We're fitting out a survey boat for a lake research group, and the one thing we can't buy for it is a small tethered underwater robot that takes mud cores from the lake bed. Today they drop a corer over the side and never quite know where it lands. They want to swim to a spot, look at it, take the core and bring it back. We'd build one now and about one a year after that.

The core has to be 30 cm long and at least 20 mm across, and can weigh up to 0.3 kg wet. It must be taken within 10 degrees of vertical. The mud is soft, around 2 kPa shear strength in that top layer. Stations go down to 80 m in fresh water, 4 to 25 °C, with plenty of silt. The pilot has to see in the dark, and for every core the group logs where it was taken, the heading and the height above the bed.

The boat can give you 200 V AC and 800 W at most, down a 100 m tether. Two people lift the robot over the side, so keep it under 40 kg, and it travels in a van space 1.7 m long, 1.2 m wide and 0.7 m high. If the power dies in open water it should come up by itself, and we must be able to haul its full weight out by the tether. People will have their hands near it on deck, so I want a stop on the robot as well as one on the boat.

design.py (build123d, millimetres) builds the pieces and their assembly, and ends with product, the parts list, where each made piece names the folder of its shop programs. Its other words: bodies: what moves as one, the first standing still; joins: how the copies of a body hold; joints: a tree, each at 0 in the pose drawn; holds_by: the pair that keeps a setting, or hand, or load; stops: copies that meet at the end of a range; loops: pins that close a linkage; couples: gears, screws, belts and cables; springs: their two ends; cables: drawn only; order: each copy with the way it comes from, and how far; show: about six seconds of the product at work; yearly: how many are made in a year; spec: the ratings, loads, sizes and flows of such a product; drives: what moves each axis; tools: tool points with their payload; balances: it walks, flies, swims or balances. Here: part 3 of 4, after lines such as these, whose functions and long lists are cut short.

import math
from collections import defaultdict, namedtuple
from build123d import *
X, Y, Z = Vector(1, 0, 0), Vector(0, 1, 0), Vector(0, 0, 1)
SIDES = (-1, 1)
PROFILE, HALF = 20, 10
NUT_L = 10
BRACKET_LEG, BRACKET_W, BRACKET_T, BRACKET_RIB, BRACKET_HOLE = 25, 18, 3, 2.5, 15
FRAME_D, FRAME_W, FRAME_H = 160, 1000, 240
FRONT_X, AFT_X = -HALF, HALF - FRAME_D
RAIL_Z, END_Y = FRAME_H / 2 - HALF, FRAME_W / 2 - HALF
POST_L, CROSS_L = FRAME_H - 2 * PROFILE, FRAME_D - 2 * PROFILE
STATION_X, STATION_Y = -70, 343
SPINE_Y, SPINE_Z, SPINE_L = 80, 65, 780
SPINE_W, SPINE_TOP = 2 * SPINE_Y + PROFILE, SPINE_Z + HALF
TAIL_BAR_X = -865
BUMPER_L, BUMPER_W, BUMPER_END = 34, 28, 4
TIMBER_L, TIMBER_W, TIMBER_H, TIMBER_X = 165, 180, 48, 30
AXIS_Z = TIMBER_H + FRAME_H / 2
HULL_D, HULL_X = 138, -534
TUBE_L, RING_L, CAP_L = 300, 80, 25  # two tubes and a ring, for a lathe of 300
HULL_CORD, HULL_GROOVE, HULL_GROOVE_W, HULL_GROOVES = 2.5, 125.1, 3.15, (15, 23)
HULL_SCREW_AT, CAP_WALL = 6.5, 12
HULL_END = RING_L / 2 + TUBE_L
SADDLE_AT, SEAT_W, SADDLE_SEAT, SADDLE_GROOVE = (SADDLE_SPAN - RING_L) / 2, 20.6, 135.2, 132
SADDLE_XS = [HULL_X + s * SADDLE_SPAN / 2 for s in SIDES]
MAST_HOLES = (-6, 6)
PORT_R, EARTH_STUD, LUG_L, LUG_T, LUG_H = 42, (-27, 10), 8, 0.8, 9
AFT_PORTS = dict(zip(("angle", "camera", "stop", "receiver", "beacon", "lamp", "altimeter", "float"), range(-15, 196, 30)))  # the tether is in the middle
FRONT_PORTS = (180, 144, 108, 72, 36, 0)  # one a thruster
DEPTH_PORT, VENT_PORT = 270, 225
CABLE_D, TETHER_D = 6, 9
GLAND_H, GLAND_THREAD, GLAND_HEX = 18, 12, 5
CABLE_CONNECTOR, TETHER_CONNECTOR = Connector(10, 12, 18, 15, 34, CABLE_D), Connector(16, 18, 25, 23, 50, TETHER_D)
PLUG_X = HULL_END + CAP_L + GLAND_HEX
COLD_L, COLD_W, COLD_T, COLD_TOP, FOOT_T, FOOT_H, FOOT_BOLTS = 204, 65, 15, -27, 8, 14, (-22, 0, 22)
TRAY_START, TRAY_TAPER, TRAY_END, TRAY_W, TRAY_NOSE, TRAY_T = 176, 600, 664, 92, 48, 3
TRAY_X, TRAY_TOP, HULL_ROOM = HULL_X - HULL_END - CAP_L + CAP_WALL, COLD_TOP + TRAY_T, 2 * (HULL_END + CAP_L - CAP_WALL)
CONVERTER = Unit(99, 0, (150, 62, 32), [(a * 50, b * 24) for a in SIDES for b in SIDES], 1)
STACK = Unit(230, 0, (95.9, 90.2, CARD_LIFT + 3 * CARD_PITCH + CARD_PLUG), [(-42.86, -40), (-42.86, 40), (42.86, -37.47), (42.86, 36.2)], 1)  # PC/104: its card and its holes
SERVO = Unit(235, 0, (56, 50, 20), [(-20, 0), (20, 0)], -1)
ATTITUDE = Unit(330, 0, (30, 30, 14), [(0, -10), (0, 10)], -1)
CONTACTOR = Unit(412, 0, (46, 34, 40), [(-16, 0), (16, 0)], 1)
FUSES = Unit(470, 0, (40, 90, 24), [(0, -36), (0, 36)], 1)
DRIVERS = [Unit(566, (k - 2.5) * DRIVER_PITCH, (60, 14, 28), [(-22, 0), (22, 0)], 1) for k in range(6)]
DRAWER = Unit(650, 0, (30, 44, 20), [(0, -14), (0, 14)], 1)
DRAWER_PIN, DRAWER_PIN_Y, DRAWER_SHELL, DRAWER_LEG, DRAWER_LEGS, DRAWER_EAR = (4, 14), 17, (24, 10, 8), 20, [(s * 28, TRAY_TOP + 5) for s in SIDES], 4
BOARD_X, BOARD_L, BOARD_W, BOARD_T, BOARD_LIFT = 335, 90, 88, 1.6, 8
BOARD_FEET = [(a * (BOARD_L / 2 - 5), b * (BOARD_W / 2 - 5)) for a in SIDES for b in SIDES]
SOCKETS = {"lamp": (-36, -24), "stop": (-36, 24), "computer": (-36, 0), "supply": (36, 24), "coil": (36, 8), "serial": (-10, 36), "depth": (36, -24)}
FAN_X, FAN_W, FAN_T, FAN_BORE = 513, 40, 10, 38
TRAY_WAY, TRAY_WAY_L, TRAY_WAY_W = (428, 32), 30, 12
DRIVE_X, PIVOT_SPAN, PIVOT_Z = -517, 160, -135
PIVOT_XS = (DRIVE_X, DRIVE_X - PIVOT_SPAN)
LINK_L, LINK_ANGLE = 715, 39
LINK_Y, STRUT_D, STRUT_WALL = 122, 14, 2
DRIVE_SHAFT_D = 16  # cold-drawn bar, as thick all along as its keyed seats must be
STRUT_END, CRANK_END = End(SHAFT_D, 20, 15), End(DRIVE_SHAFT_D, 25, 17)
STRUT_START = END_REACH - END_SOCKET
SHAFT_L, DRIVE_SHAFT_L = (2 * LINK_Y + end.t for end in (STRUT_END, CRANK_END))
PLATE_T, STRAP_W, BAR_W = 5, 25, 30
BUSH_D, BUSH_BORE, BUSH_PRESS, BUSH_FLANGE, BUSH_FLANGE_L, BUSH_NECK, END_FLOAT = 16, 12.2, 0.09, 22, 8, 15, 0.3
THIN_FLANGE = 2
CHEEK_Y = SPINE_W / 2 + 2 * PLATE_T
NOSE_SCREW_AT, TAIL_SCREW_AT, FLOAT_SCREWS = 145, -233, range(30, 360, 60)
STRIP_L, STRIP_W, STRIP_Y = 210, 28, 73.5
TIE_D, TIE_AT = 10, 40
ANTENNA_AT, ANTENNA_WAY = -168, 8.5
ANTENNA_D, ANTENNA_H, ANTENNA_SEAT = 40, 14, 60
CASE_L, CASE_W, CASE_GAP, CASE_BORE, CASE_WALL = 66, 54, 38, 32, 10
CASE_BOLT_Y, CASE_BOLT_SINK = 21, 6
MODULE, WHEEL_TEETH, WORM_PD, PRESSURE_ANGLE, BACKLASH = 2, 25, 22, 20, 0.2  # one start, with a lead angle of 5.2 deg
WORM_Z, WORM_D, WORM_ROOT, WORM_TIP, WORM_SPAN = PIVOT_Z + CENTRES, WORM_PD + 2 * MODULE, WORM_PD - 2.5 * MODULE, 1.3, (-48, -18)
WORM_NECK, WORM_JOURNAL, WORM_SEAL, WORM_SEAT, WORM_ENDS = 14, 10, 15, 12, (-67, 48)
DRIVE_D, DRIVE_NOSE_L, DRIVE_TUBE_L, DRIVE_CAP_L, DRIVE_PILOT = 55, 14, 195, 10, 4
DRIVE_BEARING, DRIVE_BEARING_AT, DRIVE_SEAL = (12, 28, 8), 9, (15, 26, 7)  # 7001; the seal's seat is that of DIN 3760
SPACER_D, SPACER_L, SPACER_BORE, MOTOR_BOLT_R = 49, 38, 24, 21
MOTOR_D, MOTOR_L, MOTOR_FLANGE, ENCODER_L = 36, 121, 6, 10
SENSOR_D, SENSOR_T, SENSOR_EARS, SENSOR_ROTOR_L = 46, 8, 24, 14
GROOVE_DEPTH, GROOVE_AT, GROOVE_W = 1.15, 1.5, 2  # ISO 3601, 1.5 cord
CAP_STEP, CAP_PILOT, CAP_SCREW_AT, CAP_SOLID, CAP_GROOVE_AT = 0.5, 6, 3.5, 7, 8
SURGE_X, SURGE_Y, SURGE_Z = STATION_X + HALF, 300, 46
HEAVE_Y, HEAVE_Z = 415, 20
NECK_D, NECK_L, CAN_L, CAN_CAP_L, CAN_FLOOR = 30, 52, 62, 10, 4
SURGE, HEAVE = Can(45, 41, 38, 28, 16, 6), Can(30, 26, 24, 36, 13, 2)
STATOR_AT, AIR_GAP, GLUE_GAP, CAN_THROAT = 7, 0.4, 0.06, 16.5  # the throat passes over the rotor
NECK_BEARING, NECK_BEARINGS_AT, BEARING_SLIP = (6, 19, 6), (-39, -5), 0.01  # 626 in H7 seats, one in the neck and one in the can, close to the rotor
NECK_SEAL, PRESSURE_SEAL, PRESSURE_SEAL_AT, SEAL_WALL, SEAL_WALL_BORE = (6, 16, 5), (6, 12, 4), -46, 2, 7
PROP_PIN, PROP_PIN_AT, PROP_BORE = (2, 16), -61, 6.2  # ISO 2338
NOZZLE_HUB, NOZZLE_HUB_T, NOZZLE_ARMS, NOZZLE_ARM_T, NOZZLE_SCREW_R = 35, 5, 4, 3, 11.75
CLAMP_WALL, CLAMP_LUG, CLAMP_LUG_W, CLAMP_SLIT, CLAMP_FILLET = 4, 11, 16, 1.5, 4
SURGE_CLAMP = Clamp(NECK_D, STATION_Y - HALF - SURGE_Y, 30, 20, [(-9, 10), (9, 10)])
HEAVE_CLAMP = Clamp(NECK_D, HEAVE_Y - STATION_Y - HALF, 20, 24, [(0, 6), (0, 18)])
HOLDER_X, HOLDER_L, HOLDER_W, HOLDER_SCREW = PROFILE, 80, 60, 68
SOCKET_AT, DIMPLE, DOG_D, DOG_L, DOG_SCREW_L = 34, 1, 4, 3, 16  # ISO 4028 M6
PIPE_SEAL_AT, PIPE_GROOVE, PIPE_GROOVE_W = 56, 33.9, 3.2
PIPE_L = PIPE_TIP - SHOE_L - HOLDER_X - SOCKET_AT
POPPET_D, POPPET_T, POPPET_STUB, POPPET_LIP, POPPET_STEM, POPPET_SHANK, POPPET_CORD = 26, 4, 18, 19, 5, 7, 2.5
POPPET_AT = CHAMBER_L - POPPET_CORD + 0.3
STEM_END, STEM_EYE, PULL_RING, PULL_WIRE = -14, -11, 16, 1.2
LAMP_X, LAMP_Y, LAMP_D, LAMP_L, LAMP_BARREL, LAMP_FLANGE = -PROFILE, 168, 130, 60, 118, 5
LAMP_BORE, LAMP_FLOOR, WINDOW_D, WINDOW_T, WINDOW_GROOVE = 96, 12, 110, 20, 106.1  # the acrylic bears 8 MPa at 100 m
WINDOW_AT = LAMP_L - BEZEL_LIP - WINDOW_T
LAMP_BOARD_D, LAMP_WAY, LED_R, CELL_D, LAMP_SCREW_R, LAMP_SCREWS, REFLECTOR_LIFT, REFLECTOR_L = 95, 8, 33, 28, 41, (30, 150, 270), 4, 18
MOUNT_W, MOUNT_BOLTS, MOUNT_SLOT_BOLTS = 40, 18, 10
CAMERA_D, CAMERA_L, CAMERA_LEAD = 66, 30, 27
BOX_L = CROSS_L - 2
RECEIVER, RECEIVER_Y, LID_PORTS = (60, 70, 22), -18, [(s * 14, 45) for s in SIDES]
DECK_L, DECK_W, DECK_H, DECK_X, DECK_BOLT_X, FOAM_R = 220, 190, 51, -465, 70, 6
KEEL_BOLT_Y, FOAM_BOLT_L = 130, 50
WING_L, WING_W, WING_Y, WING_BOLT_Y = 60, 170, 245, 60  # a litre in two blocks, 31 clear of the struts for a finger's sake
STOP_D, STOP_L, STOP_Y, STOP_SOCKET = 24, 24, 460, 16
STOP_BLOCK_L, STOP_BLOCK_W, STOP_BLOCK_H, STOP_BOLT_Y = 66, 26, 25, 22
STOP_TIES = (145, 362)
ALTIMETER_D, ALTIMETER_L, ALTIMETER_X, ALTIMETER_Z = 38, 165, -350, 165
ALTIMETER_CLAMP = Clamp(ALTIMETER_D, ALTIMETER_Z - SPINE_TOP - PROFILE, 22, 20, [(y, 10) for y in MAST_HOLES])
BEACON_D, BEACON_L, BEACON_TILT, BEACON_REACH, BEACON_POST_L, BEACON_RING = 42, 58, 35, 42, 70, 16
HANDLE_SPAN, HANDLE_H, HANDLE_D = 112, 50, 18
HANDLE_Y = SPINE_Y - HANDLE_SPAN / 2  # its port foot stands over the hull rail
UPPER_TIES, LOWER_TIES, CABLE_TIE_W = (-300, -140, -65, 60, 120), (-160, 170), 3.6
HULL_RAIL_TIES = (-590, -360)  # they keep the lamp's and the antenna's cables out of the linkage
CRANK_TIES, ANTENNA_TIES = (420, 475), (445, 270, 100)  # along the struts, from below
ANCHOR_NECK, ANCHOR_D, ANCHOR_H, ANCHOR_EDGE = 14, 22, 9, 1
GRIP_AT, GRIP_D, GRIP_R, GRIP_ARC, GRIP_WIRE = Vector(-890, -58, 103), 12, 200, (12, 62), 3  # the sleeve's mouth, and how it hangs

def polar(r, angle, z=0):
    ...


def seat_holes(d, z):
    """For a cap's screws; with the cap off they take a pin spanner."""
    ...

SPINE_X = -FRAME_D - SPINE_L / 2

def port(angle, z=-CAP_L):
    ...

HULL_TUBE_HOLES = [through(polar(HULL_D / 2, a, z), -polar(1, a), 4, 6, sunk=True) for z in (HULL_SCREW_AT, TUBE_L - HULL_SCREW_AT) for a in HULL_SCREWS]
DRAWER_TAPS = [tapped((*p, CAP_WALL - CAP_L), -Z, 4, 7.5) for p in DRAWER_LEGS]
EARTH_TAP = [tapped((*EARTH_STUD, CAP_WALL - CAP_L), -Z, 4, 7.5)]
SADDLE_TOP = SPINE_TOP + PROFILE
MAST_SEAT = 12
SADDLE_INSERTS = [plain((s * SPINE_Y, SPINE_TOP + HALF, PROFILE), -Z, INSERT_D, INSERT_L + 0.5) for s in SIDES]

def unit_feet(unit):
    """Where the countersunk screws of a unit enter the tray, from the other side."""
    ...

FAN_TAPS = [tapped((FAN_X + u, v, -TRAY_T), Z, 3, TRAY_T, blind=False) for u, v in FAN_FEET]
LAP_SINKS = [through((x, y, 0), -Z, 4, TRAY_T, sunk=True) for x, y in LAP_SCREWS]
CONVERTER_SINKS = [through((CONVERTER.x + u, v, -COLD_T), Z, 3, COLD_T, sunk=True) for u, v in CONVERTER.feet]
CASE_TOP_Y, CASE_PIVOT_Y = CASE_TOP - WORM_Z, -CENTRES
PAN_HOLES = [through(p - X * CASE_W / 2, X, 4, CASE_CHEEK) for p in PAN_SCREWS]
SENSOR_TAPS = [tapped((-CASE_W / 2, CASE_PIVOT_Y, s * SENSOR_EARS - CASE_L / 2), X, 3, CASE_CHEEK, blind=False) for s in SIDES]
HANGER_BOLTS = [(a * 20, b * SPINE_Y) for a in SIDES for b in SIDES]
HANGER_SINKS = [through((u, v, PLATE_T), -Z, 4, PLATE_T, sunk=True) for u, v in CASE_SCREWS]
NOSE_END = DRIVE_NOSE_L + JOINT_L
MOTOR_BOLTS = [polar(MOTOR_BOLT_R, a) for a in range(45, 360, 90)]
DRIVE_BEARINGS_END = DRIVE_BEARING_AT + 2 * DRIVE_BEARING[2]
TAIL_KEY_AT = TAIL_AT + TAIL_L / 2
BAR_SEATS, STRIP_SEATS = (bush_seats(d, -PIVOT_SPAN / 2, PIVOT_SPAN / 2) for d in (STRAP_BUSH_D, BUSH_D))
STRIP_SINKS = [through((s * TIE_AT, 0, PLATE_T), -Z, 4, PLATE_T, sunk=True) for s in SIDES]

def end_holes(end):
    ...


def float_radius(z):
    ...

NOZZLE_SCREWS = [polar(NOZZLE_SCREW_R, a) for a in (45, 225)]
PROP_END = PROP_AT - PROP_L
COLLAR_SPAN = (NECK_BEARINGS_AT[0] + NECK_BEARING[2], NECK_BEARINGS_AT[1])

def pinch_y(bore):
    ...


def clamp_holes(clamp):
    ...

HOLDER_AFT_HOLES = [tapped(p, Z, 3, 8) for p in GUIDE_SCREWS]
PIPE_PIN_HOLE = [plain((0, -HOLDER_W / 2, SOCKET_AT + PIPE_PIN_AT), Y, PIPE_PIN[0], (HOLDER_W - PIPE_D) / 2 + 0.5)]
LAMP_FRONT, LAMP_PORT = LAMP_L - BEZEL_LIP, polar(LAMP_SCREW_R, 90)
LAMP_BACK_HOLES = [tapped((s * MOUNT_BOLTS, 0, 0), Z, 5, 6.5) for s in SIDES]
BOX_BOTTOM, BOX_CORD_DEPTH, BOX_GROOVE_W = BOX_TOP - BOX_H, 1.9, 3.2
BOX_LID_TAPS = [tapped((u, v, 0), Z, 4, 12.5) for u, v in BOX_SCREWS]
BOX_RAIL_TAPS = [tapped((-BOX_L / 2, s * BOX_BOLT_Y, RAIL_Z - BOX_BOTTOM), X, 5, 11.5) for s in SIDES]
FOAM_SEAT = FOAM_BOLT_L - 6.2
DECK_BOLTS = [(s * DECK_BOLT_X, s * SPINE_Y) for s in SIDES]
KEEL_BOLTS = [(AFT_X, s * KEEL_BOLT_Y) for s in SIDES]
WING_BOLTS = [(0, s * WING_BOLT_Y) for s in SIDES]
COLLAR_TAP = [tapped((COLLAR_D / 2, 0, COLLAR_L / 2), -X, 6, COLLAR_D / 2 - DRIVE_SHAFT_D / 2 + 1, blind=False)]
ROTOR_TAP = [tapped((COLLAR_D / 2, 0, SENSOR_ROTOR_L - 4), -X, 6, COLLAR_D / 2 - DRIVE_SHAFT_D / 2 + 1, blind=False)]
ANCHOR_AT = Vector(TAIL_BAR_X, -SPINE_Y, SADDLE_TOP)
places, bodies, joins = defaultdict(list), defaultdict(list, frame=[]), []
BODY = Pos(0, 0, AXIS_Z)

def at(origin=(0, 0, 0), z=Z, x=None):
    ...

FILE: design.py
def point(p):
    return [round(v, 3) for v in Vector(p) + Z * AXIS_Z]


def way_of(place, way):
    return [round(v, 4) + 0.0 for v in (place * Pos(way)).position - place.position]


class Bench:
    """Pieces that are put together in one frame of reference, step by step."""

    def __init__(self, name, place=Location(), body="frame"):
        self.name, self.place, self.body, self.steps = name, BODY * place, body, []

    def copy(self, piece, spot, body=None):
        places[piece].append(self.place * spot)
        bodies[body or self.body].append(name := f"{piece}-{len(places[piece])}")
        return name

    def step(self, copies, way=None, travel=0):
        self.steps.append({"put": copies, **({"from": way_of(self.place, way), "travel": travel} if way is not None else {})})

    def put(self, piece, spot=Location(), way=None, travel=0, body=None):
        self.step([name := self.copy(piece, spot, body)], way, travel)
        return name

    def tie(self, piece, spots, member, body=None):
        names = [self.copy(piece, spot, body) for spot in spots]
        self.steps.append({"put": names, "in_place": "tied"})
        joins.extend([name, member, "tie"] for name in names)

    def fit(self, piece, spots, travel, body=None):
        """Screws and the like: each comes along its own axis."""
        ways, names = defaultdict(list), []
        for spot in spots:
            names.append(self.copy(piece, spot, body))
            ways[tuple(way_of(spot, Z))].append(names[-1])
        for way, copies in ways.items():
            self.step(copies, Vector(way), travel)
        return names

    def screws(self, kind, d, length, spots, body=None, room=2):
        return self.fit(f"{kind} screw M{d}x{length}", spots, length + room, body)

    def bench(self, name, place=Location(), body=None):
        return Bench(name, BODY.inverse() * self.place * place, body or self.body)

    def take(self, other, way=None, travel=0, path=None):
        self.steps.append({"group": other.name, "steps": other.steps})
        self.step(["@" + other.name], way, travel)
        if path:
            self.steps[-1]["path"] = [way_of(self.place, move) for move in path]


class Member(Bench):
    """A length of profile, into whose slots the nuts slide before it is fitted."""

    def __init__(self, piece, centre, axis, length, x=None):
        super().__init__(f"{piece} {len(places[piece]) + 1} with nuts")
        self.axis, self.nuts, self.bar = axis, [], self.put(piece, at(centre, axis, x))
        self.step(self.nuts, axis, length + NUT_L)

    def nut(self, spot, normal):
        self.nuts.append(self.copy("Slot nut", at(spot, normal, self.axis)))
        return spot


def on_holes(holes, place=Location(), lift=0):
    return [place * at(h.at - h.along * lift, -h.along) for h in holes]


def bracket(bench, corner, *legs):
    """legs: two of (member, the way in which the leg runs, its screw's distance from the corner). It is screwed to the first while that lies on the bench."""
    corner, (a, b), first = Vector(corner), (leg[1] for leg in legs), legs[0][0]
    first.put("Corner bracket", at(corner, a.cross(b), a), b, 12)
    for (member, run, reach), normal, where in zip(legs, (b, a), (first, bench)):
        if isinstance(member, Member):
            member.nut(corner + run * reach, normal)
        where.screws("Button", 5, 8, [at(corner + run * reach + normal * BRACKET_T, normal)], room=BRACKET_LEG)


def bearing(bench, name, z, way, shaft, body):
    inner, outer = bench.copy(f"{name} inner ring", Pos(0, 0, z), body), bench.copy(f"{name} outer ring", Pos(0, 0, z), "frame")
    bench.step([inner, outer], way, 70)
    joins.append([inner, shaft, "press"])
    return outer


def joint_seal(bench, piece, z, way):
    bench.put(piece, Pos(0, 0, z + way * (GROOVE_AT + GROOVE_W / 2)), Z * way, 20)


def close_can(bench, piece, seal, d, z, length):
    cap = bench.bench(f"{bench.name} cap", Pos(0, 0, z))
    cap.put(piece)
    cap.put(seal, Pos(0, 0, -CAP_GROOVE_AT - GROOVE_W / 2), -Z, 20)
    cap.fit("Penetrator", [Pos(0, 0, length)], GLAND_THREAD + 4)
    bench.take(cap, Z, 20)
    bench.screws("Button", 3, 6, on_holes(seat_holes(d, z)))


def plug_in(ports, end):
    robot.fit("Cable plug", [at((HULL_X + end * PLUG_X, port(a).X, port(a).Y), X * end) for a in ports], 200)


robot = Bench("robot")

# ---- The frames: lower ladder, aft posts and hull rails, keel foam, the other posts, upper ladder
rails, crosses = {}, {}


def ladder(up):
    for x, piece in ((FRONT_X, "Front rail"), (AFT_X, "Aft rail")):
        rails[x, up] = Member(piece, (x, 0, up * RAIL_Z), Y, FRAME_W, X)
        robot.take(rails[x, up], Z, 30)
    for side in SIDES:
        for y in (END_Y, STATION_Y):
            crosses[side * y, up] = cross = Member("Cross", (-FRAME_D / 2, side * y, up * RAIL_Z), X, CROSS_L)
            robot.take(cross, Z, 30)
            for x, inward in ((FRONT_X, -X), (AFT_X, X)):
                bracket(robot, Vector(x, side * (y - HALF), up * RAIL_Z) + inward * HALF, (rails[x, up], Y * -side, BRACKET_HOLE), (cross, inward, BRACKET_HOLE))


def foam_block(piece, z, x, bolts, members, y=0):
    robot.put(piece, Pos(x, y, z), Z, 200)
    seats = [member.nut(Vector(x + u, y + v, z), Z) + Z * FOAM_SEAT for (u, v), member in zip(bolts, members)]
    robot.fit("Large washer M5", [Pos(p) for p in seats], 10)
    robot.screws("Cap", 5, FOAM_BOLT_L, [Pos(p + Z * 1.2) for p in seats])


ladder(-1)
robot.step([robot.copy("Aft post", Pos(AFT_X, s * SPINE_Y, 0)) for s in SIDES], Z, 60)
robot.screws("Button", 5, 30, [at((AFT_X, s * SPINE_Y, -FRAME_H / 2), -Z) for s in SIDES])
hull_rails = {(side, up): Member("Hull rail", (SPINE_X, side * SPINE_Y, up * SPINE_Z), X, SPINE_L, Z) for side in SIDES for up in SIDES}
for (side, up), rail in hull_rails.items():
    robot.take(rail, -X, 30)
    robot.screws("Button", 5, 30, [at((AFT_X + HALF, side * SPINE_Y, up * SPINE_Z), X)])
foam_block("Keel foam", -POST_L / 2, 0, KEEL_BOLTS, [rails[AFT_X, -1]] * 2)
posts = {}
for side in SIDES:
    for x, y, piece in ((FRONT_X, END_Y, "Post"), (AFT_X, END_Y, "Post"), (FRONT_X, SPINE_Y, "Post"), (STATION_X, STATION_Y, "Thruster post")):
        posts[x, side * y] = Member(piece, (x, side * y, 0), Z, POST_L, X)
        robot.take(posts[x, side * y], Z, 30)
ladder(1)
robot.screws("Button", 5, 30, [Pos(AFT_X, s * SPINE_Y, FRAME_H / 2) for s in SIDES])
for up in SIDES:
    for side in SIDES:
        z = up * POST_L / 2
        for x, y, way in ((FRONT_X, END_Y, -side), (AFT_X, END_Y, -side), (FRONT_X, SPINE_Y, side)):
            bracket(robot, (x, side * y + way * HALF, z), (rails[x, up], Y * way, BRACKET_HOLE), (posts[x, side * y], Z * -up, BRACKET_HOLE))
        bracket(robot, (STATION_X + HALF, side * STATION_Y, z), (crosses[side * STATION_Y, up], X, BRACKET_HOLE), (posts[STATION_X, side * STATION_Y], Z * -up, BRACKET_HOLE))
robot.fit("Buffer", [Pos(rails[AFT_X, 1].nut(Vector(AFT_X, s * LINK_Y, FRAME_H / 2), Z)) for s in SIDES], 10)
for side in SIDES:
    robot.step([robot.copy("Hull post", Pos(x, side * SPINE_Y, 0)) for x in SADDLE_XS], Y * side, 30)
    robot.put("Bumper", at((-FRAME_D - SPINE_L, side * SPINE_Y, SPINE_Z), X, Z), -X, 40)
    robot.screws("Button", 5, 16, [at((-FRAME_D - SPINE_L - BUMPER_END, side * SPINE_Y, SPINE_Z), -X)])

# ---- Electronics on their tray, and the hull round them. For service the aft plugs are pulled, and the aft cap is pried off with all of it.
def mount(bench, piece, unit):
    bench.put(piece, at((unit.x, unit.y, -TRAY_T * (unit.up < 0)), Z * unit.up, X), Z * unit.up, 70)
    bench.screws("Sunk", 3, 8, [at(p, Z * -unit.up) for p in unit_feet(unit)], room=20)


def hull_seals(bench, z, way):
    for t in HULL_GROOVES:
        bench.put("O-ring 125x2.5", Pos(0, 0, z + way * (t + HULL_GROOVE_W / 2)), Z * way, 25)


aft_cap = Bench("aft cap", at((HULL_X - HULL_END, 0, 0), X, Y))
aft_cap.put("Aft cap")
hull_seals(aft_cap, 0, 1)
aft_cap.fit("Tether socket", [at(Z * -CAP_L, -Z)], GLAND_THREAD + 4)
aft_cap.fit("Bulkhead socket", [at(port(a), -Z) for a in AFT_PORTS.values()], GLAND_THREAD + 4)
aft_cap.put("Earth lug", Pos(EARTH_TAP[0].at), Z, 50)
aft_cap.screws("Cap", 4, 6, on_holes(EARTH_TAP, lift=LUG_T), room=50)
cold = Bench("cold plate", Pos(TRAY_X, 0, COLD_TOP))
cold.put("Cold plate", Location(), X, 60)
cold.screws("Cap", 4, 14, [at((FOOT_T, y, FOOT_H / 2), X) for y in FOOT_BOLTS], room=40)
cold.put("Converter", Pos(CONVERTER.x, 0, 0), X, COLD_L)
cold.screws("Sunk", 3, 20, on_holes(CONVERTER_SINKS))
tray = Bench("tray", Pos(TRAY_X, 0, TRAY_TOP))
tray.put("Tray", Location(), Z, 40)
tray.screws("Sunk", 4, 12, on_holes(LAP_SINKS))
for piece, unit in (("Servo driver", SERVO), ("Attitude sensor", ATTITUDE), ("Computer", STACK), ("Contactor", CONTACTOR), ("Fuse block", FUSES),
                    *(("Thruster driver", unit) for unit in DRIVERS), ("Drawer plug", DRAWER)):
    mount(tray, piece, unit)
tray.put("Fan", Pos(FAN_X, 0, -TRAY_T - FAN_T), -Z, 30)
tray.screws("Cap", 3, 14, on_holes(FAN_TAPS, lift=FAN_T))
tray.fit("Board pillar", [Pos(BOARD_X + u, v, 0) for u, v in BOARD_FEET], 10)
tray.put("Interface board", Pos(BOARD_X, 0, BOARD_LIFT), Z, 20)
tray.screws("Cap", 3, 6, [Pos(BOARD_X + u, v, BOARD_LIFT + BOARD_T) for u, v in BOARD_FEET])
aft_cap.steps += cold.steps + tray.steps
front_cap = Bench("front cap", at((HULL_X + HULL_END, 0, 0), -X, -Y))
front_cap.put("Front cap")
hull_seals(front_cap, 0, 1)
front_cap.fit("Bulkhead socket", [at(port(a), -Z) for a in FRONT_PORTS], GLAND_THREAD + 4)
front_cap.fit("Depth sensor", [at(port(DEPTH_PORT), -Z)], 20)
front_cap.fit("Vent plug", [at(port(VENT_PORT), -Z)], GLAND_THREAD + 4)
front_cap.put("Drawer socket", Pos(0, 0, CAP_WALL - CAP_L), Z, 50)
front_cap.screws("Cap", 4, 30, on_holes(DRAWER_TAPS, lift=DRAWER_LEG + DRAWER_EAR), room=20)
hull = Bench("hull", at((HULL_X, 0, 0), X, Y))
hull.put("Hull ring")
tube_places = [at((0, 0, s * RING_L / 2), Z * s, X) for s in SIDES]
for s, place in zip(SIDES, tube_places):
    hull_seals(hull, s * RING_L / 2, s)
    hull.put("Hull tube", place, Z * s, 40)
    hull.put("Saddle ring", place * Pos(0, 0, SADDLE_AT), Z * s, 90)
hull.take(front_cap, Z, 40)
hull.take(aft_cap, -Z, HULL_ROOM)
hull.screws("Sunk", 4, 8, [spot for place in tube_places for spot in on_holes(HULL_TUBE_HOLES, place)])
robot.take(hull, -X, 820)


def pinch(bench, clamp, place):
    bench.screws("Cap", 4, 16, on_holes(clamp_holes(clamp)[:1], place))


def altimeter_on(saddle):
    place = Pos(0, ALTIMETER_Z, 0)
    clamp = saddle.put("Altimeter clamp", place, Y, 20)
    saddle.screws("Cap", 5, 20, [at((y, SADDLE_TOP - MAST_SEAT, HALF), -Y) for y in MAST_HOLES])
    z = ALTIMETER_X - SADDLE_XS[1] + HALF
    saddle.step([body := saddle.copy("Altimeter", place * Pos(0, 0, z)), saddle.copy("Altimeter face", place * Pos(0, 0, z + ALTIMETER_L))], Z, 130)
    pinch(saddle, ALTIMETER_CLAMP, place)
    joins.append([clamp, body, "clamp"])


BEACON_PIVOT = Vector(SADDLE_XS[0], MAST_HOLES[1] - HALF, SADDLE_TOP + BEACON_POST_L - HALF)
BEACON_AXIS, BEACON_UP = (Vector(0, 0, 1).rotate(Axis.Y, a) for a in (BEACON_TILT - 90, BEACON_TILT))
BEACON_AT = BEACON_PIVOT - Y * PLATE_T / 2 + BEACON_UP * BEACON_REACH


def beacon_on(saddle):
    post = Member("Beacon post", (SADDLE_XS[0], MAST_HOLES[1], SADDLE_TOP + BEACON_POST_L / 2), Z, BEACON_POST_L, X)
    saddle.take(post, Y, 20)
    saddle.screws("Cap", 5, 20, [at((MAST_HOLES[1], SADDLE_TOP - MAST_SEAT, HALF), -Y)])
    post.nut(BEACON_PIVOT, -Y)
    head = Bench("beacon", at(BEACON_AT, BEACON_AXIS, -Y))
    clamp = head.put("Beacon clamp")
    head.step([body := head.copy("Beacon", Pos(0, 0, -26)), head.copy("Beacon plug", Pos(0, 0, -26))], Z, 70)
    head.screws("Cap", 4, 20, [at((CLAMP_LUG_W / 2, pinch_y(BEACON_D), 0), X)])
    head.fit("Nut M4", [at((-CLAMP_LUG_W / 2, pinch_y(BEACON_D), 0), -X)], 8)
    joins.append([clamp, body, "clamp"])
    saddle.take(head, -X, 40)
    saddle.screws("Button", 5, 10, [saddle.place.inverse() * BODY * at(BEACON_PIVOT - Y * PLATE_T, -Y)])


for x, mast in zip(SADDLE_XS, (beacon_on, altimeter_on)):
    for up in SIDES:
        saddle = Bench(f"saddle {up} at {-x:.0f}", at((x - HALF, 0, 0), X, Y * up))
        block = saddle.put("Saddle")
        joins += [[name, block, "press"] for name in saddle.fit("Insert M5", on_holes(SADDLE_INSERTS), 10)]
        if up > 0:
            mast(saddle)
        robot.take(saddle, Z * up, 40)
    robot.screws("Button", 5, 50, [at((x, side * SPINE_Y, up * SADDLE_TOP), Z * up) for side in SIDES for up in SIDES])
    for (side, up), rail in hull_rails.items():
        bracket(robot, (x + HALF, side * SPINE_Y, up * SPINE_TOP), (robot, Z * up, HALF), (rail, X, BRACKET_HOLE))

# ---- Tail bar and tether anchor, deck foam and stop switch, receiver box
tail_bar = Bench("tail bar")
tail_bar.put("Tail bar", at((TAIL_BAR_X, 0, SPINE_TOP + HALF), Y, Z))
tail_bar.put("Handle", at((TAIL_BAR_X, HANDLE_Y, SADDLE_TOP), Z, Y), Z, 20)
tail_bar.screws("Button", 5, 30, [at((TAIL_BAR_X, HANDLE_Y - HANDLE_SPAN / 2, SPINE_TOP), -Z)])
robot.take(tail_bar, Z, 30)
robot.put("Cable grip", Pos(ANCHOR_AT), Z, 150)
robot.put("Tether anchor", Pos(ANCHOR_AT), Z, 20)
robot.screws("Button", 5, 60, [Pos(ANCHOR_AT + Z * ANCHOR_H)])
robot.fit("Large washer M5", [at((TAIL_BAR_X, s * SPINE_Y, SPINE_TOP - PROFILE), -Z) for s in SIDES], 15)
robot.fit("Locking nut M5", [at((TAIL_BAR_X, -SPINE_Y, SPINE_TOP - PROFILE - 1.2), -Z)], 15)
# On the port side a screw from below goes through rail and bar into the handle's foot.
robot.screws("Button", 5, 50, [at((TAIL_BAR_X, SPINE_Y, SPINE_TOP - PROFILE - 1.2), -Z)])
foam_block("Deck foam", SPINE_TOP, DECK_X, DECK_BOLTS, [hull_rails[s, 1] for s in SIDES])
for side in SIDES:
    foam_block("Wing foam", FRAME_H / 2, AFT_X, WING_BOLTS, [rails[AFT_X, 1]] * 2, side * WING_Y)
STOP_AT = Vector(AFT_X, STOP_Y, FRAME_H / 2 + STOP_BLOCK_H)
stop_block = robot.put("Stop block", Pos(AFT_X, STOP_Y, FRAME_H / 2), Z, 20)
robot.screws("Button", 5, 30, [Pos(rails[AFT_X, 1].nut(Vector(AFT_X, STOP_Y + s * STOP_BOLT_Y, FRAME_H / 2), Z) + Z * STOP_BLOCK_H) for s in SIDES])
joins.append([robot.put("Stop switch", Pos(STOP_AT), Z, 25), stop_block, "glue"])
BOX_X = AFT_X + HALF + BOX_L / 2
box = Bench("receiver box", Pos(BOX_X, 0, BOX_BOTTOM))
lid = box.put("Receiver lid", Pos(0, 0, -PLATE_T))
joins.append([box.put("Receiver", Pos(0, RECEIVER_Y, 0), Z, 20), lid, "glue"])
box.fit("Penetrator", [at((*p, -PLATE_T), -Z) for p in LID_PORTS], GLAND_THREAD + 4)
box.fit("Thin nut M10x1", [Pos(*p, 0) for p in LID_PORTS], 12)
box.put("Box O-ring", Pos(0, 0, BOX_CORD_DEPTH / 2), Z, 30)
box.put("Receiver box", Location(), Z, 40)
box.screws("Cap", 4, 16, on_holes(BOX_LID_TAPS, lift=PLATE_T))
robot.take(box, Z, 80)
robot.screws("Button", 5, 30, on_holes(BOX_RAIL_TAPS, Pos(BOX_X, 0, BOX_BOTTOM), PROFILE))

# ---- Float drive
LINK, LINK_UP = X.rotate(Axis.Y, -LINK_ANGLE), Z.rotate(Axis.Y, -LINK_ANGLE)
LOWER = [Vector(x, 0, PIVOT_Z) for x in PIVOT_XS]
UPPER = [p + LINK * LINK_L for p in LOWER]
RATIO = WHEEL_TEETH
DRIVE_AT = Vector(DRIVE_X - CASE_L / 2, 0, WORM_Z)
WORM_PHASE = Rot(0, 0, (90 - LINK_ANGLE) % (360 / WHEEL_TEETH) * RATIO - 90)
motor = Bench("float motor", at(DRIVE_AT, -X, -Y))
nose = motor.put("Drive nose")
joins.append([motor.put("Lip seal 15x26x7", Pos(0, 0, -DRIVE_PILOT), -Z, 15), nose, "press"])
worm = motor.put("Worm", WORM_PHASE, -Z, 60, "worm")
for k in range(2):
    joins.append([bearing(motor, "Bearing 7001", DRIVE_BEARING_AT + k * DRIVE_BEARING[2], Z, worm, "worm"), nose, "press"])
motor.fit("Shaft nut", [Pos(0, 0, DRIVE_BEARINGS_END)], 30, "worm")
motor.put("Tail key", Pos(0, 0, TAIL_KEY_AT) * WORM_PHASE, (WORM_PHASE * Pos(X)).position, 10, "worm")
motor.put("Coupling", Pos(0, 0, WORM_ENDS[1] + 0.5) * WORM_PHASE, Z, 20, "worm")
motor.put("Motor spacer", Pos(0, 0, NOSE_END), Z, 45)
MOTOR_AT = NOSE_END + SPACER_L
motor.step([gearmotor := motor.copy("Gearmotor", Pos(0, 0, MOTOR_AT)), output := motor.copy("Gearmotor output", Pos(0, 0, MOTOR_AT) * WORM_PHASE, "worm")], Z, 20)
motor.screws("Cap", 3, 50, [Pos(p + Z * (MOTOR_AT + MOTOR_FLANGE)) for p in MOTOR_BOLTS])
motor.put("O-ring 49.5x1.5", Pos(0, 0, DRIVE_NOSE_L + GROOVE_AT + GROOVE_W / 2), Z, DRIVE_TUBE_L)
motor.put("Drive tube", Pos(0, 0, DRIVE_NOSE_L), Z, DRIVE_TUBE_L)
close_can(motor, "Drive cap", "O-ring 49.5x1.5", DRIVE_D, DRIVE_NOSE_L + DRIVE_TUBE_L, DRIVE_CAP_L)
drive = Bench("float drive", at(DRIVE_AT, -X, -Y))
case = drive.put("Gear case")
joins.append([drive.put("Worm bush", Pos(0, 0, CASE_WALL - CASE_L), Z, CASE_L + 5), case, "press"])
drive.take(motor, Z, 70)
drive.screws("Cap", 5, 70, [at((s * CASE_BOLT_Y, 0, CASE_BOLT_SINK - CASE_L), -Z) for s in SIDES])
on_pivot = drive.place.inverse() * BODY * at(LOWER[0], -Y, LINK)
drive.put("Worm wheel", on_pivot, -Y, 60, "crank")
keyed = drive.bench("keyed shaft", on_pivot, "crank")
keyed.put("Drive shaft")
keyed.put("Wheel key", Location(), X, 10)
drive.take(keyed, X, 170)
joins += [[name, case, "press"] for name in drive.fit("Case bush", [at((s * CASE_W / 2, CASE_PIVOT_Y, -CASE_L / 2), X * s) for s in SIDES], 125)]
drive.put("Gear pan", Location(), -Y, 60)
drive.screws("Cap", 4, 55, on_holes(PAN_HOLES))
collar_place, rotor_place = (on_pivot * at(Z * s * (CASE_W / 2 + THIN_FLANGE + END_FLOAT), Z * s, X) for s in (1, -1))
drive.fit("Shaft collar", [collar_place], 110, "crank")
drive.step([drive.copy("Angle sensor", at((-CASE_W / 2, CASE_PIVOT_Y, -CASE_L / 2), -X, Z)), drive.copy("Angle rotor", rotor_place, "crank")], -X, 110)
drive.screws("Cap", 3, 14, on_holes(SENSOR_TAPS, lift=SENSOR_T))
drive.screws("Set", 6, 6, [place * at((DRIVE_SHAFT_D / 2 + 6, 0, hole.at.Z), X) for place, (hole,) in ((collar_place, COLLAR_TAP), (rotor_place, ROTOR_TAP))], "crank")
hanger_place = at((0, CASE_TOP_Y, -CASE_L / 2), Y, Z)
drive.put("Hanger", hanger_place, Y, 20)
drive.screws("Sunk", 4, 12, on_holes(HANGER_SINKS, hanger_place))
robot.take(drive, -Z, 40)
robot.screws("Button", 5, 10, [at(hull_rails[v > 0 or -1, -1].nut(Vector(DRIVE_X + u, v, -SPINE_TOP), -Z) - Z * PLATE_T, -Z) for u, v in HANGER_BOLTS])
for side in SIDES:
    cheek = Bench(f"pivot cheek {side}")
    bar = cheek.put("Pivot bar", at((sum(PIVOT_XS) / 2, side * (CHEEK_Y - PLATE_T), PIVOT_Z), Y * side, X))
    for p, piece in zip(LOWER, ("Crank bush", "Strap bush")):
        liner = cheek.put(piece, at(p + Y * side * CHEEK_Y, Y * side), Y * side, 20)
        strap = cheek.put("Strap", at(p + Y * side * SPINE_W / 2, Y * side, X * -side), Y * -side, 20)
        joins += [[liner, strap, "press"], [liner, bar, "press"]]
    robot.take(cheek, Y * side, 60)
    robot.screws("Button", 5, 10, [at(hull_rails[side, up].nut(Vector(x, side * SPINE_W / 2, up * SPINE_Z), Y * side) + Y * side * PLATE_T, Y * side) for x in PIVOT_XS for up in SIDES])
robot.step([robot.copy("Crank key", at(LOWER[0] + Y * s * LINK_Y, -Y, LINK), "crank") for s in SIDES], LINK, 10)
robot.put("Follower shaft", at(LOWER[1], -Y, LINK), -Y, SHAFT_L + 10, "follower")

# ---- Float and struts
FLOAT_AT = (UPPER[0] + UPPER[1]) / 2
buoy = Bench("float", at(FLOAT_AT, X, Y), "float")
sections = [buoy.put("Float barrel"), buoy.put("Float waist", Location(), -Z, 30), buoy.put("Float tail", Location(), -Z, 40), buoy.put("Float nose", Location(), Z, 40)]
joins += [[sections[a], sections[b], "glue"] for a, b in ((0, 1), (1, 2), (0, 3))]
joins.append([buoy.put("Antenna", at((0, ANTENNA_SEAT, ANTENNA_AT), Y), Y, 20), sections[1], "glue"])
buoy.fit("Tapping screw 3.5x32", [at(polar(float_radius(z), a, z), polar(1, a)) for z in (TAIL_SCREW_AT, NOSE_SCREW_AT) for a in FLOAT_SCREWS], 36)
for s in SIDES:
    joins.append([buoy.put("Float tie", at((0, 0, s * TIE_AT), X), X, 160), sections[0], "glue"])
for side in SIDES:
    place = at((side * STRIP_Y, 0, 0), X * side, Z)
    strip = buoy.put("Float strip", place, X * side, 20)
    buoy.screws("Sunk", 4, 16, on_holes(STRIP_SINKS, place))
    joins += [[name, strip, "press"] for name in buoy.fit("Float bush", on_holes(STRIP_SEATS, place), 20)]
LINK_BODIES = ("crank", "follower")
for p, body in zip(UPPER, LINK_BODIES):
    buoy.put("Float shaft", buoy.place.inverse() * BODY * at(p, -Y, LINK), X, SHAFT_L + 10, body)
struts, pinches = {}, defaultdict(list)
for side in SIDES:
    if side > 0:
        robot.take(buoy, Y, 40)
    for low, high, body, shafts in zip(LOWER, UPPER, LINK_BODIES, (("Drive shaft-1", "Float shaft-1"), ("Follower shaft-1", "Float shaft-2"))):
        arm = Bench(f"{body} strut {side}", Pos(Y * side * LINK_Y), body)
        struts[body, side] = arm.put("Strut", at(low + LINK * STRUT_START, LINK, Y))
        # The heads of the screws face away from the neighbouring strut when the float is aft.
        for p, way, heads, held in zip((low, high), (LINK, -LINK), (LINK_UP, -LINK_UP), shafts):
            place = at(p, heads.cross(way), way)
            piece, holes = ("Crank end", end_holes(CRANK_END)) if held == "Drive shaft-1" else ("Strut end", end_holes(STRUT_END))
            end = arm.put(piece, place, -way, 40)
            arm.screws("Cap", 5, 25, on_holes(holes[:1], place))
            joins += [[end, struts[body, side], "glue"], [end, held, "clamp"]]
            pinches[body] += on_holes(holes[2::2], Pos(Y * side * LINK_Y) * place)
        robot.take(arm, Y * side, 30)
for body, spots in pinches.items():
    robot.screws("Cap", 4, 20, spots, body, room=30)

# ---- Thrusters
THRUSTERS = {}


def thruster(name, kind, clamp, origin, axis, away, hand):
    """away: from the post to the thruster's axis."""
    bench, body = Bench(f"{name} thruster", at(origin, axis, away.cross(axis))), f"{name} propeller"
    neck = bench.put("Thruster neck")
    spindle = bench.bench(f"{name} spindle")
    rod = spindle.put("Thruster shaft", body=body)
    bearing(spindle, "Bearing 626", NECK_BEARINGS_AT[0], -Z, rod, body)
    spindle.put("Bearing spacer", Pos(0, 0, COLLAR_SPAN[0]), Z, 90)
    bearing(spindle, "Bearing 626", NECK_BEARINGS_AT[1], Z, rod, body)
    rotor = spindle.put(f"{kind} rotor", Pos(0, 0, STATOR_AT), Z, CAN_L, body)
    bench.take(spindle, Z, 90)
    for piece, z in (("Pressure seal", PRESSURE_SEAL_AT), ("Lip seal 6x16x5", -NECK_L)):
        joins.append([bench.put(piece, Pos(0, 0, z), -Z, 45), neck, "press"])
    housing = bench.bench(f"{name} can")
    can = housing.put(f"{kind} can")
    joint_seal(housing, "O-ring 21.5x1.5", 0, -1)
    stator = housing.put(f"{kind} stator", Pos(0, 0, STATOR_AT), Z, CAN_L)
    bench.take(housing, Z, 70)
    sizes, seal = {"Surge": (SURGE, "O-ring 38.5x1.5"), "Heave": (HEAVE, "O-ring 23.5x1.5")}[kind]
    close_can(bench, f"{kind} cap", seal, sizes.d, CAN_L, CAN_CAP_L)
    collar = bench.put(f"{kind} clamp", Pos(0, 0, -clamp.t), -Z, 90)
    pinch(bench, clamp, Pos(0, 0, -clamp.t))
    bench.put("Nozzle", Location(), -Z, 45)
    bench.screws("Sunk", 3, 10, [at(p - Z * (NECK_L + NOZZLE_HUB_T), -Z) for p in NOZZLE_SCREWS])
    bench.put("Drive pin", at((-PROP_PIN[1] / 2, 0, PROP_PIN_AT), X), X, 14, body)
    bench.put("Right propeller" if hand > 0 else "Left propeller", Location(), -Z, 45, body)
    for piece, z in (("Large washer M4", PROP_END), ("Locking nut M4", PROP_END - 1)):
        bench.fit(piece, [at(Z * z, -Z)], 20, body)
    joins.extend([[stator, can, "glue"], [rotor, rod, "glue"], [collar, neck, "clamp"]])
    robot.take(bench, **({"way": -X, "travel": 200} if kind == "Surge" else {"path": [away * 8, Z * 210]}))
    robot.screws("Button", 5, 30, on_holes(clamp_holes(clamp)[2:], BODY.inverse() * bench.place * Pos(0, 0, -clamp.t), PROFILE))
    THRUSTERS[name] = dict(origin=Vector(origin), axis=axis, by=[stator, rotor], hand=hand, can=sizes)


SIDE_NAMES = {-1: "starboard", 1: "port"}
for side in SIDES:
    for up, level in zip(SIDES, ("lower", "upper")):
        thruster(f"{SIDE_NAMES[side]} {level}", "Surge", SURGE_CLAMP, (SURGE_X, side * SURGE_Y, up * SURGE_Z), X, Y * -side, side * up)
    thruster(f"{SIDE_NAMES[side]} heave", "Heave", HEAVE_CLAMP, (STATION_X, side * HEAVE_Y, HEAVE_Z), Z, Y * side, side)
plug_in(FRONT_PORTS, 1)

# ---- Holder, valve and pipe
holder_z = HOLDER_W / 2 + HALF
holder_rails = {up: Member("Holder rail", (HALF, 0, up * holder_z), Y, SPINE_W, X) for up in SIDES}
holder_posts = {side: Member("Holder post", (HALF, side * holder_z, 0), Z, HOLDER_W, X) for side in SIDES}
for member in (*holder_rails.values(), *holder_posts.values()):
    robot.take(member, X, 30)
for up in SIDES:
    for side in SIDES:
        bracket(robot, (0, side * SPINE_Y, up * (holder_z + HALF)), (holder_rails[up], X, HALF), (posts[FRONT_X, side * SPINE_Y], Z * up, BRACKET_HOLE))
        bracket(robot, (HALF, side * (holder_z + HALF), up * HOLDER_W / 2), (holder_rails[up], Y * side, BRACKET_HOLE), (holder_posts[side], Z * -up, BRACKET_HOLE))
holder = Bench("holder", at((HOLDER_X, 0, 0), X, Y))
joins.append([holder.put("Holder"), holder.put("Pipe pin", at(PIPE_PIN_HOLE[0].at + Y, Y), -Y, 20), "press"])
poppet = holder.bench("poppet", Pos(0, 0, POPPET_AT), "poppet")
stem = poppet.put("Valve poppet")
poppet.put("O-ring 18x2.5", Pos(0, 0, POPPET_CORD / 2), Z, 10)
holder.take(poppet, -Z, 40)
holder.put("Valve spring", Location(), -Z, 40)
holder.put("Valve guide", at((0, 0, 0), -Z, Y), -Z, 20)
holder.screws("Cap", 3, 12, on_holes(HOLDER_AFT_HOLES, lift=PLATE_T))
pull = holder.copy("Pull ring", at(Z * (STEM_EYE - PULL_RING / 2 + 0.2), Y), "poppet")
holder.steps.append({"put": [pull], "in_place": "opened"})
joins.append([pull, stem, "linked"])
holder.put("O-ring 29.5x2.5", Pos(0, 0, PIPE_SEAL_AT), Z, 40)
robot.take(holder, X, 70)
for member, outward in zip((holder_posts[1], holder_rails[1], holder_posts[-1], holder_rails[-1]), (Y, Z, -Y, -Z)):
    bracket(robot, X * HOLDER_X + outward * HOLDER_W / 2, (member, outward, HALF), (None, X, BRACKET_HOLE))
corer = holder.bench("corer", Pos(0, 0, SOCKET_AT))
joins.append([corer.put("Pipe"), corer.put("Cutting shoe", Pos(0, 0, PIPE_L), Z, 20), "glue"])
robot.take(corer, X, 60)
robot.fit("Dog screw", [at((HOLDER_X + HOLDER_SCREW, s * HOLDER_W / 2, 0), Y * s) for s in SIDES], DOG_SCREW_L + 2)

# ---- Lamp and camera
lamp = Bench("lamp", at((LAMP_X, -LAMP_Y, 0), X, Y))
lamp.put("Lamp body")
lamp.fit("Penetrator", [at(LAMP_PORT, -Z)], GLAND_THREAD + 4)
lamp.put("Lamp board", Pos(0, 0, LAMP_FLOOR), Z, 50)
lamp.put("Reflector", Pos(0, 0, LAMP_FLOOR + BOARD_T), Z, 50)
lamp.screws("Cap", 3, 12, [Pos(polar(LAMP_SCREW_R, a, LAMP_FLOOR + BOARD_T + REFLECTOR_LIFT)) for a in LAMP_SCREWS])
window = lamp.bench("window", Pos(0, 0, WINDOW_AT))
window.put("Lamp window")
window.put("O-ring 106x2.5", Pos(0, 0, WINDOW_T / 2), Z, 15)
lamp.take(window, Z, 30)
lamp.put("Lamp bezel", Location(), Z, 20)
camera = Bench("camera", at((LAMP_X, LAMP_Y, 0), X, Y))
camera.step([camera.copy("Camera", Location()), camera.copy("Camera dome", Pos(0, 0, CAMERA_L))])
for side, unit in zip(SIDES, (lamp, camera)):
    unit.put("Mount plate", at((0, 0, -PLATE_T), Z, X * -side), -Z, 20)
    unit.screws("Button", 5, 10, on_holes(LAMP_BACK_HOLES, lift=PLATE_T))
    robot.take(unit, path=[X * -3, Y * side * 26, X * 80])
    robot.screws("Button", 5, 10, [at(posts[FRONT_X, side * SPINE_Y].nut(Vector(-PROFILE, side * SPINE_Y, s * MOUNT_SLOT_BOLTS), -X) - X * PLATE_T, -X) for s in SIDES])

# ---- Aft plugs and cable ties
robot.fit("Tether plug", [at(X * (HULL_X - PLUG_X), -X)], 25)
plug_in(AFT_PORTS.values(), -1)
for up, ys in zip(SIDES, (LOWER_TIES, UPPER_TIES)):
    robot.tie("Cable tie", [at((FRONT_X, y, up * RAIL_Z), -Y, X) for y in ys], rails[FRONT_X, up].bar)
for side, across in zip(SIDES, (Y, Z)):
    robot.tie("Cable tie", [at((x, side * SPINE_Y, -SPINE_Z), X, across) for x in HULL_RAIL_TIES], hull_rails[side, -1].bar)
robot.tie("Cable tie", [at((AFT_X, y, RAIL_Z), -Y, Z) for y in STOP_TIES], rails[AFT_X, 1].bar)
robot.tie("Strut tie", [at(LOWER[0] - Y * LINK_Y + LINK * t, LINK, LINK_UP) for t in CRANK_TIES], struts["crank", -1], "crank")
robot.tie("Antenna tie", [at(LOWER[1] + Y * LINK_Y + LINK * t, LINK, LINK_UP) for t in ANTENNA_TIES], struts["follower", 1], "follower")

# The timber is what the robot is set down on; it stays on deck.
joins.append([robot.put("Deck timber", Pos(TIMBER_X - TIMBER_L / 2, 0, -AXIS_Z), X, 200), rails[FRONT_X, -1].bar, "rests"])

# ======== Cables ========
def cable(d, *way, finish="black rubber", radius=70):
    """A run through corners, each rounded as widely as its neighbours allow, or to the radius that it gives as a fourth number. A body's name stands before the corners that move with it."""
    body, on, radii, corners = "frame", [], [], []
    for p in way:
        if isinstance(p, str):
            body = p
        else:
            on.append(body)
            radii.append((*p, radius)[3])
            corners.append(Vector(*tuple(p)[:3]))
    legs = [b - a for a, b in zip(corners, corners[1:])]
    ways = [leg.normalized() for leg in legs]
    turns = [0, *(math.tan(math.radians(a.get_angle(b)) / 2) for a, b in zip(ways, ways[1:])), 0]
    room = [0.98 * leg.length / max(a + b, 1e-6) for leg, a, b in zip(legs, turns, turns[1:])]
    run = []
    for k in range(1, len(corners) - 1):
        reach = turns[k] * min(radii[k], room[k - 1], room[k])
        run += [(on[k], corners[k] - ways[k - 1] * reach, ways[k - 1]), (on[k], corners[k] + ways[k] * reach, ways[k])]
    run.append((on[-1], corners[-1], ways[-1]))
    run = [(on[0], corners[0], ways[0]), *(step for step, after in zip(run, run[1:]) if min((after[1] - step[1]).length, (step[1] - corners[0]).length) > 3), run[-1]]
    return {"d": d, "finish": finish, "through": [[body, point(p), [round(v, 3) for v in along]] for body, p, along in run]}


def inside(d, *corners, finish="light grey plastic"):
    """A lead in the hull; x is counted from the aft cap's inner face."""
    return cable(d, *((TRAY_X + x, y, z) for x, y, z in corners), finish=finish, radius=20)


def aft_plug(use, reach):
    """Two corners: at the end of a plug on the aft cap."""
    y, z, _ = port(AFT_PORTS[use])
    x = HULL_X - PLUG_X - CABLE_CONNECTOR.length
    return [(x, y, z), (x - reach, y, z)]


def aft_tails(use):
    """Two corners in the hull: at a socket of the aft cap, and clear of the cap's spigot."""
    y, z, _ = port(AFT_PORTS[use])
    return [(0, y, z), (60, y, z)]


def plugged(socket, z):
    """Two corners: in a socket of the interface board, and over it."""
    x, y = SOCKETS[socket]
    return [(BOARD_X + x, y, BOARD_TOP), (BOARD_X + x, y, z)]


def face_of(unit, end):
    return unit.x + end * unit.size[0] / 2


def top_of(unit):
    return TRAY_TOP + unit.size[2]


def motor_leads(origin, axis, can, **_):
    """The three phases, from the gland to the stator's end."""
    winding = origin + axis * (STATOR_AT + can.stator_l) + Y * (can.stator_d + can.rotor_d) / 4
    return cable(2, origin + axis * GLAND_END, origin + axis * (GLAND_END - 7), winding, finish="light grey plastic")


def thruster_cable(name, angle, turn, *between):
    y, z, _ = port(angle)
    origin, axis = (THRUSTERS[name][key] for key in ("origin", "axis"))
    return cable(CABLE_D, (HULL_X + PLUG_X + CABLE_CONNECTOR.length, y, z), (turn, y, z), *between, origin + axis * GLAND_END)


def thruster_cables(s):
    """On the side s: lower, upper and heave thruster."""
    name, top, low = SIDE_NAMES[s], RAIL_Z + HALF + CABLE_D / 2, HALF - RAIL_Z + CABLE_D / 2
    over_the_rail = {-1: [(-50, -12, 64), (14, -12, 64), (14, -12, top + 1), (FRONT_X, -40, top), (FRONT_X, -345, top), (-45, -380, 142), (STATION_X, -HEAVE_Y, 142)],
                     1: [(-50, 8, 64), (14, 8, 64), (14, 8, top + 1), (FRONT_X, 36, top), (FRONT_X, 165, top), (-45, 290, 182), (STATION_X, HEAVE_Y, 185)]}[s]
    ports = FRONT_PORTS[:3] if s < 0 else FRONT_PORTS[:2:-1]
    return [thruster_cable(f"{name} lower", ports[0], -105, (-75, s * 95, -32), (-36, s * 122, -36), (-30, s * 126, -84), (FRONT_X, s * 146, low), (FRONT_X, s * 195, low), (58, s * 250, -82), (58, s * SURGE_Y, -SURGE_Z, 32)),
            thruster_cable(f"{name} upper", ports[1], -105, (-100, s * 110, 15), (-60, s * 122, 60), (-48, s * 124, 136), (12, s * 135, 136), (22, s * 175, 82), (56, s * 240, 50), (56, s * SURGE_Y, SURGE_Z, 26)),
            thruster_cable(f"{name} heave", ports[2], -100, *over_the_rail)]


def drawer_leads(unit, angle):
    """A thruster's three phases: from its driver to the drawer plug, and from the drawer socket to the front cap."""
    y, z, (port_y, port_z, _), back = unit.y * DRAWER_PIN_Y / DRIVERS[-1].y, top_of(DRAWER) - 8, port(angle), HULL_ROOM - DRAWER_LEG
    return [inside(3, (face_of(unit, 1), unit.y, z), (face_of(unit, 1) + 10, unit.y, z), (face_of(DRAWER, -1) - 10, y, z), (face_of(DRAWER, -1), y, z)),
            inside(3, (back, y, z), (back + DRAWER_LEG / 2, y, z), (back + DRAWER_LEG / 2, port_y, port_z), (HULL_ROOM, port_y, port_z))]


def antenna_cable():
    """It hangs from the float in a loop of 450, of which the swing takes up 370; it runs down a follower strut, rounds its pivot in a bight, and goes forward on the lower hull rail's inner face."""
    top, gland, side, inner = FLOAT_AT + X * ANTENNA_AT + Z * ANTENNA_SEAT, LID_GLANDS[1], LINK_Y - (STRUT_D + CABLE_D) / 2, SPINE_Y - HALF - CABLE_D / 2
    return cable(CABLE_D, "float", top, (top.X, 0, 190, 45), (-280, 24, 189), (-385, 44, 168), (-365, 88, 160),
                 "follower", (-262, 62, 160), (*(LOWER[1] + Y * side + LINK * 515), 22), LOWER[1] + Y * side + LINK * 80, LOWER[1] + Vector(-5, CHEEK_Y + 6, 32),
                 "frame", LOWER[1] + Vector(-42, 88, 14), LOWER[1] + Vector(-28, SPINE_Y, -28), LOWER[1] + Vector(45, inner, -28), (LOWER[1].X + 55, inner, -SPINE_Z, 25),
                 (-190, inner, -SPINE_Z), (-145, 58, -35), (gland.X, gland.Y, -35), gland)


GLAND_END = CAN_L + CAN_CAP_L - GLAND_THREAD
BOARD_TOP = TRAY_TOP + BOARD_LIFT + BOARD_T
ON_LOWER_RAIL = HALF - SPINE_Z + CABLE_D / 2
BEHIND_AFT_RAIL = AFT_X - HALF - CABLE_D / 2
BEACON_LEAD = BEACON_AT - BEACON_AXIS * 50
GEARMOTOR_END = DRIVE_AT.X - MOTOR_AT - MOTOR_L
LID_GLANDS = [Vector(BOX_X + u, v, BOX_BOTTOM - PLATE_T + GLAND_THREAD) for u, v in LID_PORTS]
EARTH_Y, EARTH_Z = EARTH_STUD[0] + LUG_L, EARTH_STUD[1]
SENSOR_LEAD = LOWER[0] + Y * (CASE_W + SENSOR_T) / 2 + (Z - X).normalized() * SENSOR_D / 2
GRIP_IN, GRIP_OUT = (-X.rotate(Axis.Y, -a) for a in GRIP_ARC)
GRIP_CORNER = GRIP_AT + GRIP_IN * GRIP_R * math.tan(math.radians(GRIP_ARC[1] - GRIP_ARC[0]) / 2)
STACK_AFT, STACK_FRONT, OVER_STACK = face_of(STACK, -1), face_of(STACK, 1), top_of(STACK) + 4

# Supply rails (none is shown):
#   tether, 200 V AC 4 A from an isolating transformer on the boat, with earth, an RS-485 pair and a video pair -> tether socket -> filtered and fused converter, which takes 745 W at most;
#     100 m of 1.5 mm2 lose 10 V; a 15 mA earth-leakage breaker and the surface stop, both on the boat, cut this rail
#   earth, tether socket -> its own stud in the aft cap -> converter; the cold plate is screwed to that cap, and the tubes, ring and front cap are bonded by their screws in masked seats
#   48 V 12.5 A, converter -> contactor -> fuse block: 6 x 4 A to the thruster drivers (80 W, 1.7 A rated, 3.4 A peak each), 1 x 4 A to the servo driver (half duty for 24 V: 1.8 A rated, 2.1 A peak);
#     the computer keeps their sum under 12 A
#   28 V 2.5 A, converter's second output -> interface board (2 A fuse): lamp (0.35 A, switched), contactor coil (0.15 A, in series with the stop switch and the watchdog's transistor),
#     and through the computer's cards the altimeter, beacon and camera (0.2 A)
#   5 V 3 A, interface board -> computer (1.6 A), depth sensor, and through the computer's cards the angle and attitude sensors, receiver with antenna, and fan (0.3 A)
# The converter's 75 W at most go through the cold plate and the aft cap to the water, at 0.7 K/W. The fan carries the drivers' 20 W to the hull's wall.
# Each thruster motor (three phases, no encoder or brake) has its own driver; its leads pass the drawer plug and a socket of the front cap. The computer's analogue card commands each driver by a lead of its own.
# The gearmotor's two leads and its encoder's six share one cable to the servo driver, which passes the count to the computer's counter card.
# The angle sensor on the drive shaft tells the computer's analogue card where the float stands as soon as the power is on.
cables = [
    cable(TETHER_D, X * (HULL_X - PLUG_X - TETHER_CONNECTOR.length), (-995, 0, 0), (-985, -61, 42), (-822, -61, 42), GRIP_AT - GRIP_IN * 70, GRIP_AT - GRIP_IN * 4, (*GRIP_CORNER, GRIP_R), GRIP_CORNER + GRIP_OUT * 200,
          (-1225, 85, TETHER_D / 2 - AXIS_Z), (-1450, 245, TETHER_D / 2 - AXIS_Z), radius=150),
    cable(CABLE_D, *aft_plug("altimeter", 125), (-1068, -30, 60), (-965, -44, 122), (-850, -44, 124), (-620, -30, 152), (-430, 0, ALTIMETER_Z - 6), (ALTIMETER_X - 40, 0, ALTIMETER_Z), (ALTIMETER_X - 16, 0, ALTIMETER_Z), radius=200),
    cable(CABLE_D, *aft_plug("beacon", 28), (-966, -44, 106), (-790, -44, 106), (-700, -50, 84), (-672, -22, 108), BEACON_LEAD - BEACON_AXIS * 42, BEACON_LEAD),
    cable(CABLE_D, *aft_plug("lamp", 24), (-962, -100, 10), (-862, -100, 68), (-765, -100, -5), (-715, -SPINE_Y, ON_LOWER_RAIL), (-330, -SPINE_Y, ON_LOWER_RAIL, 60), (-285, -100, -30), (-190, -112, 20),
          (-110, -LAMP_Y, LAMP_SCREW_R), (LAMP_X + LAMP_FLOOR, -LAMP_Y, LAMP_SCREW_R), radius=150),
    cable(CABLE_D, *aft_plug("stop", 26), (-964, 60, 58), (-235, 60, 58), (-185, 60, RAIL_Z - 2), (BEHIND_AFT_RAIL, 115, RAIL_Z), (BEHIND_AFT_RAIL, STOP_Y - 60, RAIL_Z),
          STOP_AT + Z * 5 - (X + Y) * 40, STOP_AT + Z * 5 - (X + Y).normalized() * (STOP_D / 2 - 1)),
    cable(CABLE_D, *aft_plug("receiver", 50), (-988, 60, 44), (-130, 60, 44), (LID_GLANDS[0].X, LID_GLANDS[0].Y, 34, 20), LID_GLANDS[0]),
    cable(CABLE_D, *aft_plug("camera", 50), (-988, 60, -44), (-225, 60, -44), (-110, LAMP_Y, CAMERA_LEAD), (LAMP_X - 12, LAMP_Y, CAMERA_LEAD)),
    cable(CABLE_D, *aft_plug("float", 26), (-960, 0, -100), (-865, 0, -135), (-815, 0, WORM_Z - 3), (-790, 0, WORM_Z), (GEARMOTOR_END, 0, WORM_Z)),
    cable(CABLE_D, *aft_plug("angle", 26), (-960, 36, -104), (-580, 36, -104), SENSOR_LEAD + (Z - X) * 14, SENSOR_LEAD),
    antenna_cable(),
    *(cable(2, p, p + Z * 7, (p.X, RECEIVER_Y + RECEIVER[1] / 2, p.Z + 7), finish="light grey plastic") for p in LID_GLANDS),
    *thruster_cables(-1), *thruster_cables(1), *(motor_leads(**unit) for unit in THRUSTERS.values()),
    *(lead for unit, angle in zip(DRIVERS, FRONT_PORTS) for lead in drawer_leads(unit, angle)),
    inside(5, (0, 1, -3), (face_of(CONVERTER, -1), 1, -3)),  # mains
    inside(2, (0, -4, 2), (17, -4, 2), (17, EARTH_Y, EARTH_Z), (LUG_H, EARTH_Y, EARTH_Z), finish="#7fb43c plastic"),  # earth, from the tether
    inside(2, (LUG_H - 2, EARTH_Y, EARTH_Z - 2), (LUG_H - 2, EARTH_Y, -5), (face_of(CONVERTER, -1), EARTH_Y, -5), finish="#7fb43c plastic"),  # earth, to the converter
    inside(2, (0, 0, 5), (8, 0, 5), (30, 0, 20), (STACK_AFT, 0, 20)),  # video
    inside(2, (0, 4, 3), (8, 4, 3), (30, 6, 18), (130, 17, 24), (165, 17, OVER_STACK), (300, 17, OVER_STACK), *plugged("serial", 28)[::-1]),
    *(inside(4, *aft_tails(use), (130, y, z), (STACK_AFT, y, z)) for use, y, z in (("angle", 29, 20), ("camera", 28, 37), ("receiver", 10, 37), ("beacon", -10, 37), ("altimeter", -28, 37))),
    *(inside(3, *aft_tails(use), (130, SOCKETS[use][1], OVER_STACK), *plugged(use, OVER_STACK)[::-1]) for use in ("stop", "lamp")),
    inside(5, *aft_tails("float"), (130, -42, -37), (SERVO.x - 10, -42, -37), (SERVO.x - 10, -SERVO.size[1] / 2, -37)),
    inside(5, (150, CONVERTER.size[1] / 2, -12), (150, 49, -12), (CONTACTOR.x, 49, -12), (CONTACTOR.x - 6, CONTACTOR.size[1] / 2, -12)),  # 48 V
    inside(3, (160, CONVERTER.size[1] / 2, -2), (160, 49, -2), (335, 49, -2), *plugged("supply", 18)[::-1]),
    inside(5, (face_of(CONTACTOR, 1), 0, -10), (face_of(FUSES, -1), 0, -10)),
    *(inside(4, (face_of(FUSES, 1), unit.y, -12), (face_of(unit, -1), unit.y, -12)) for unit in DRIVERS),
    inside(4, (face_of(FUSES, -1), TRAY_WAY[1], -10), (434, TRAY_WAY[1], -10), (426, TRAY_WAY[1], -36), (300, 22, -37), (face_of(SERVO, 1), 15, -37)),  # fuse block to servo driver
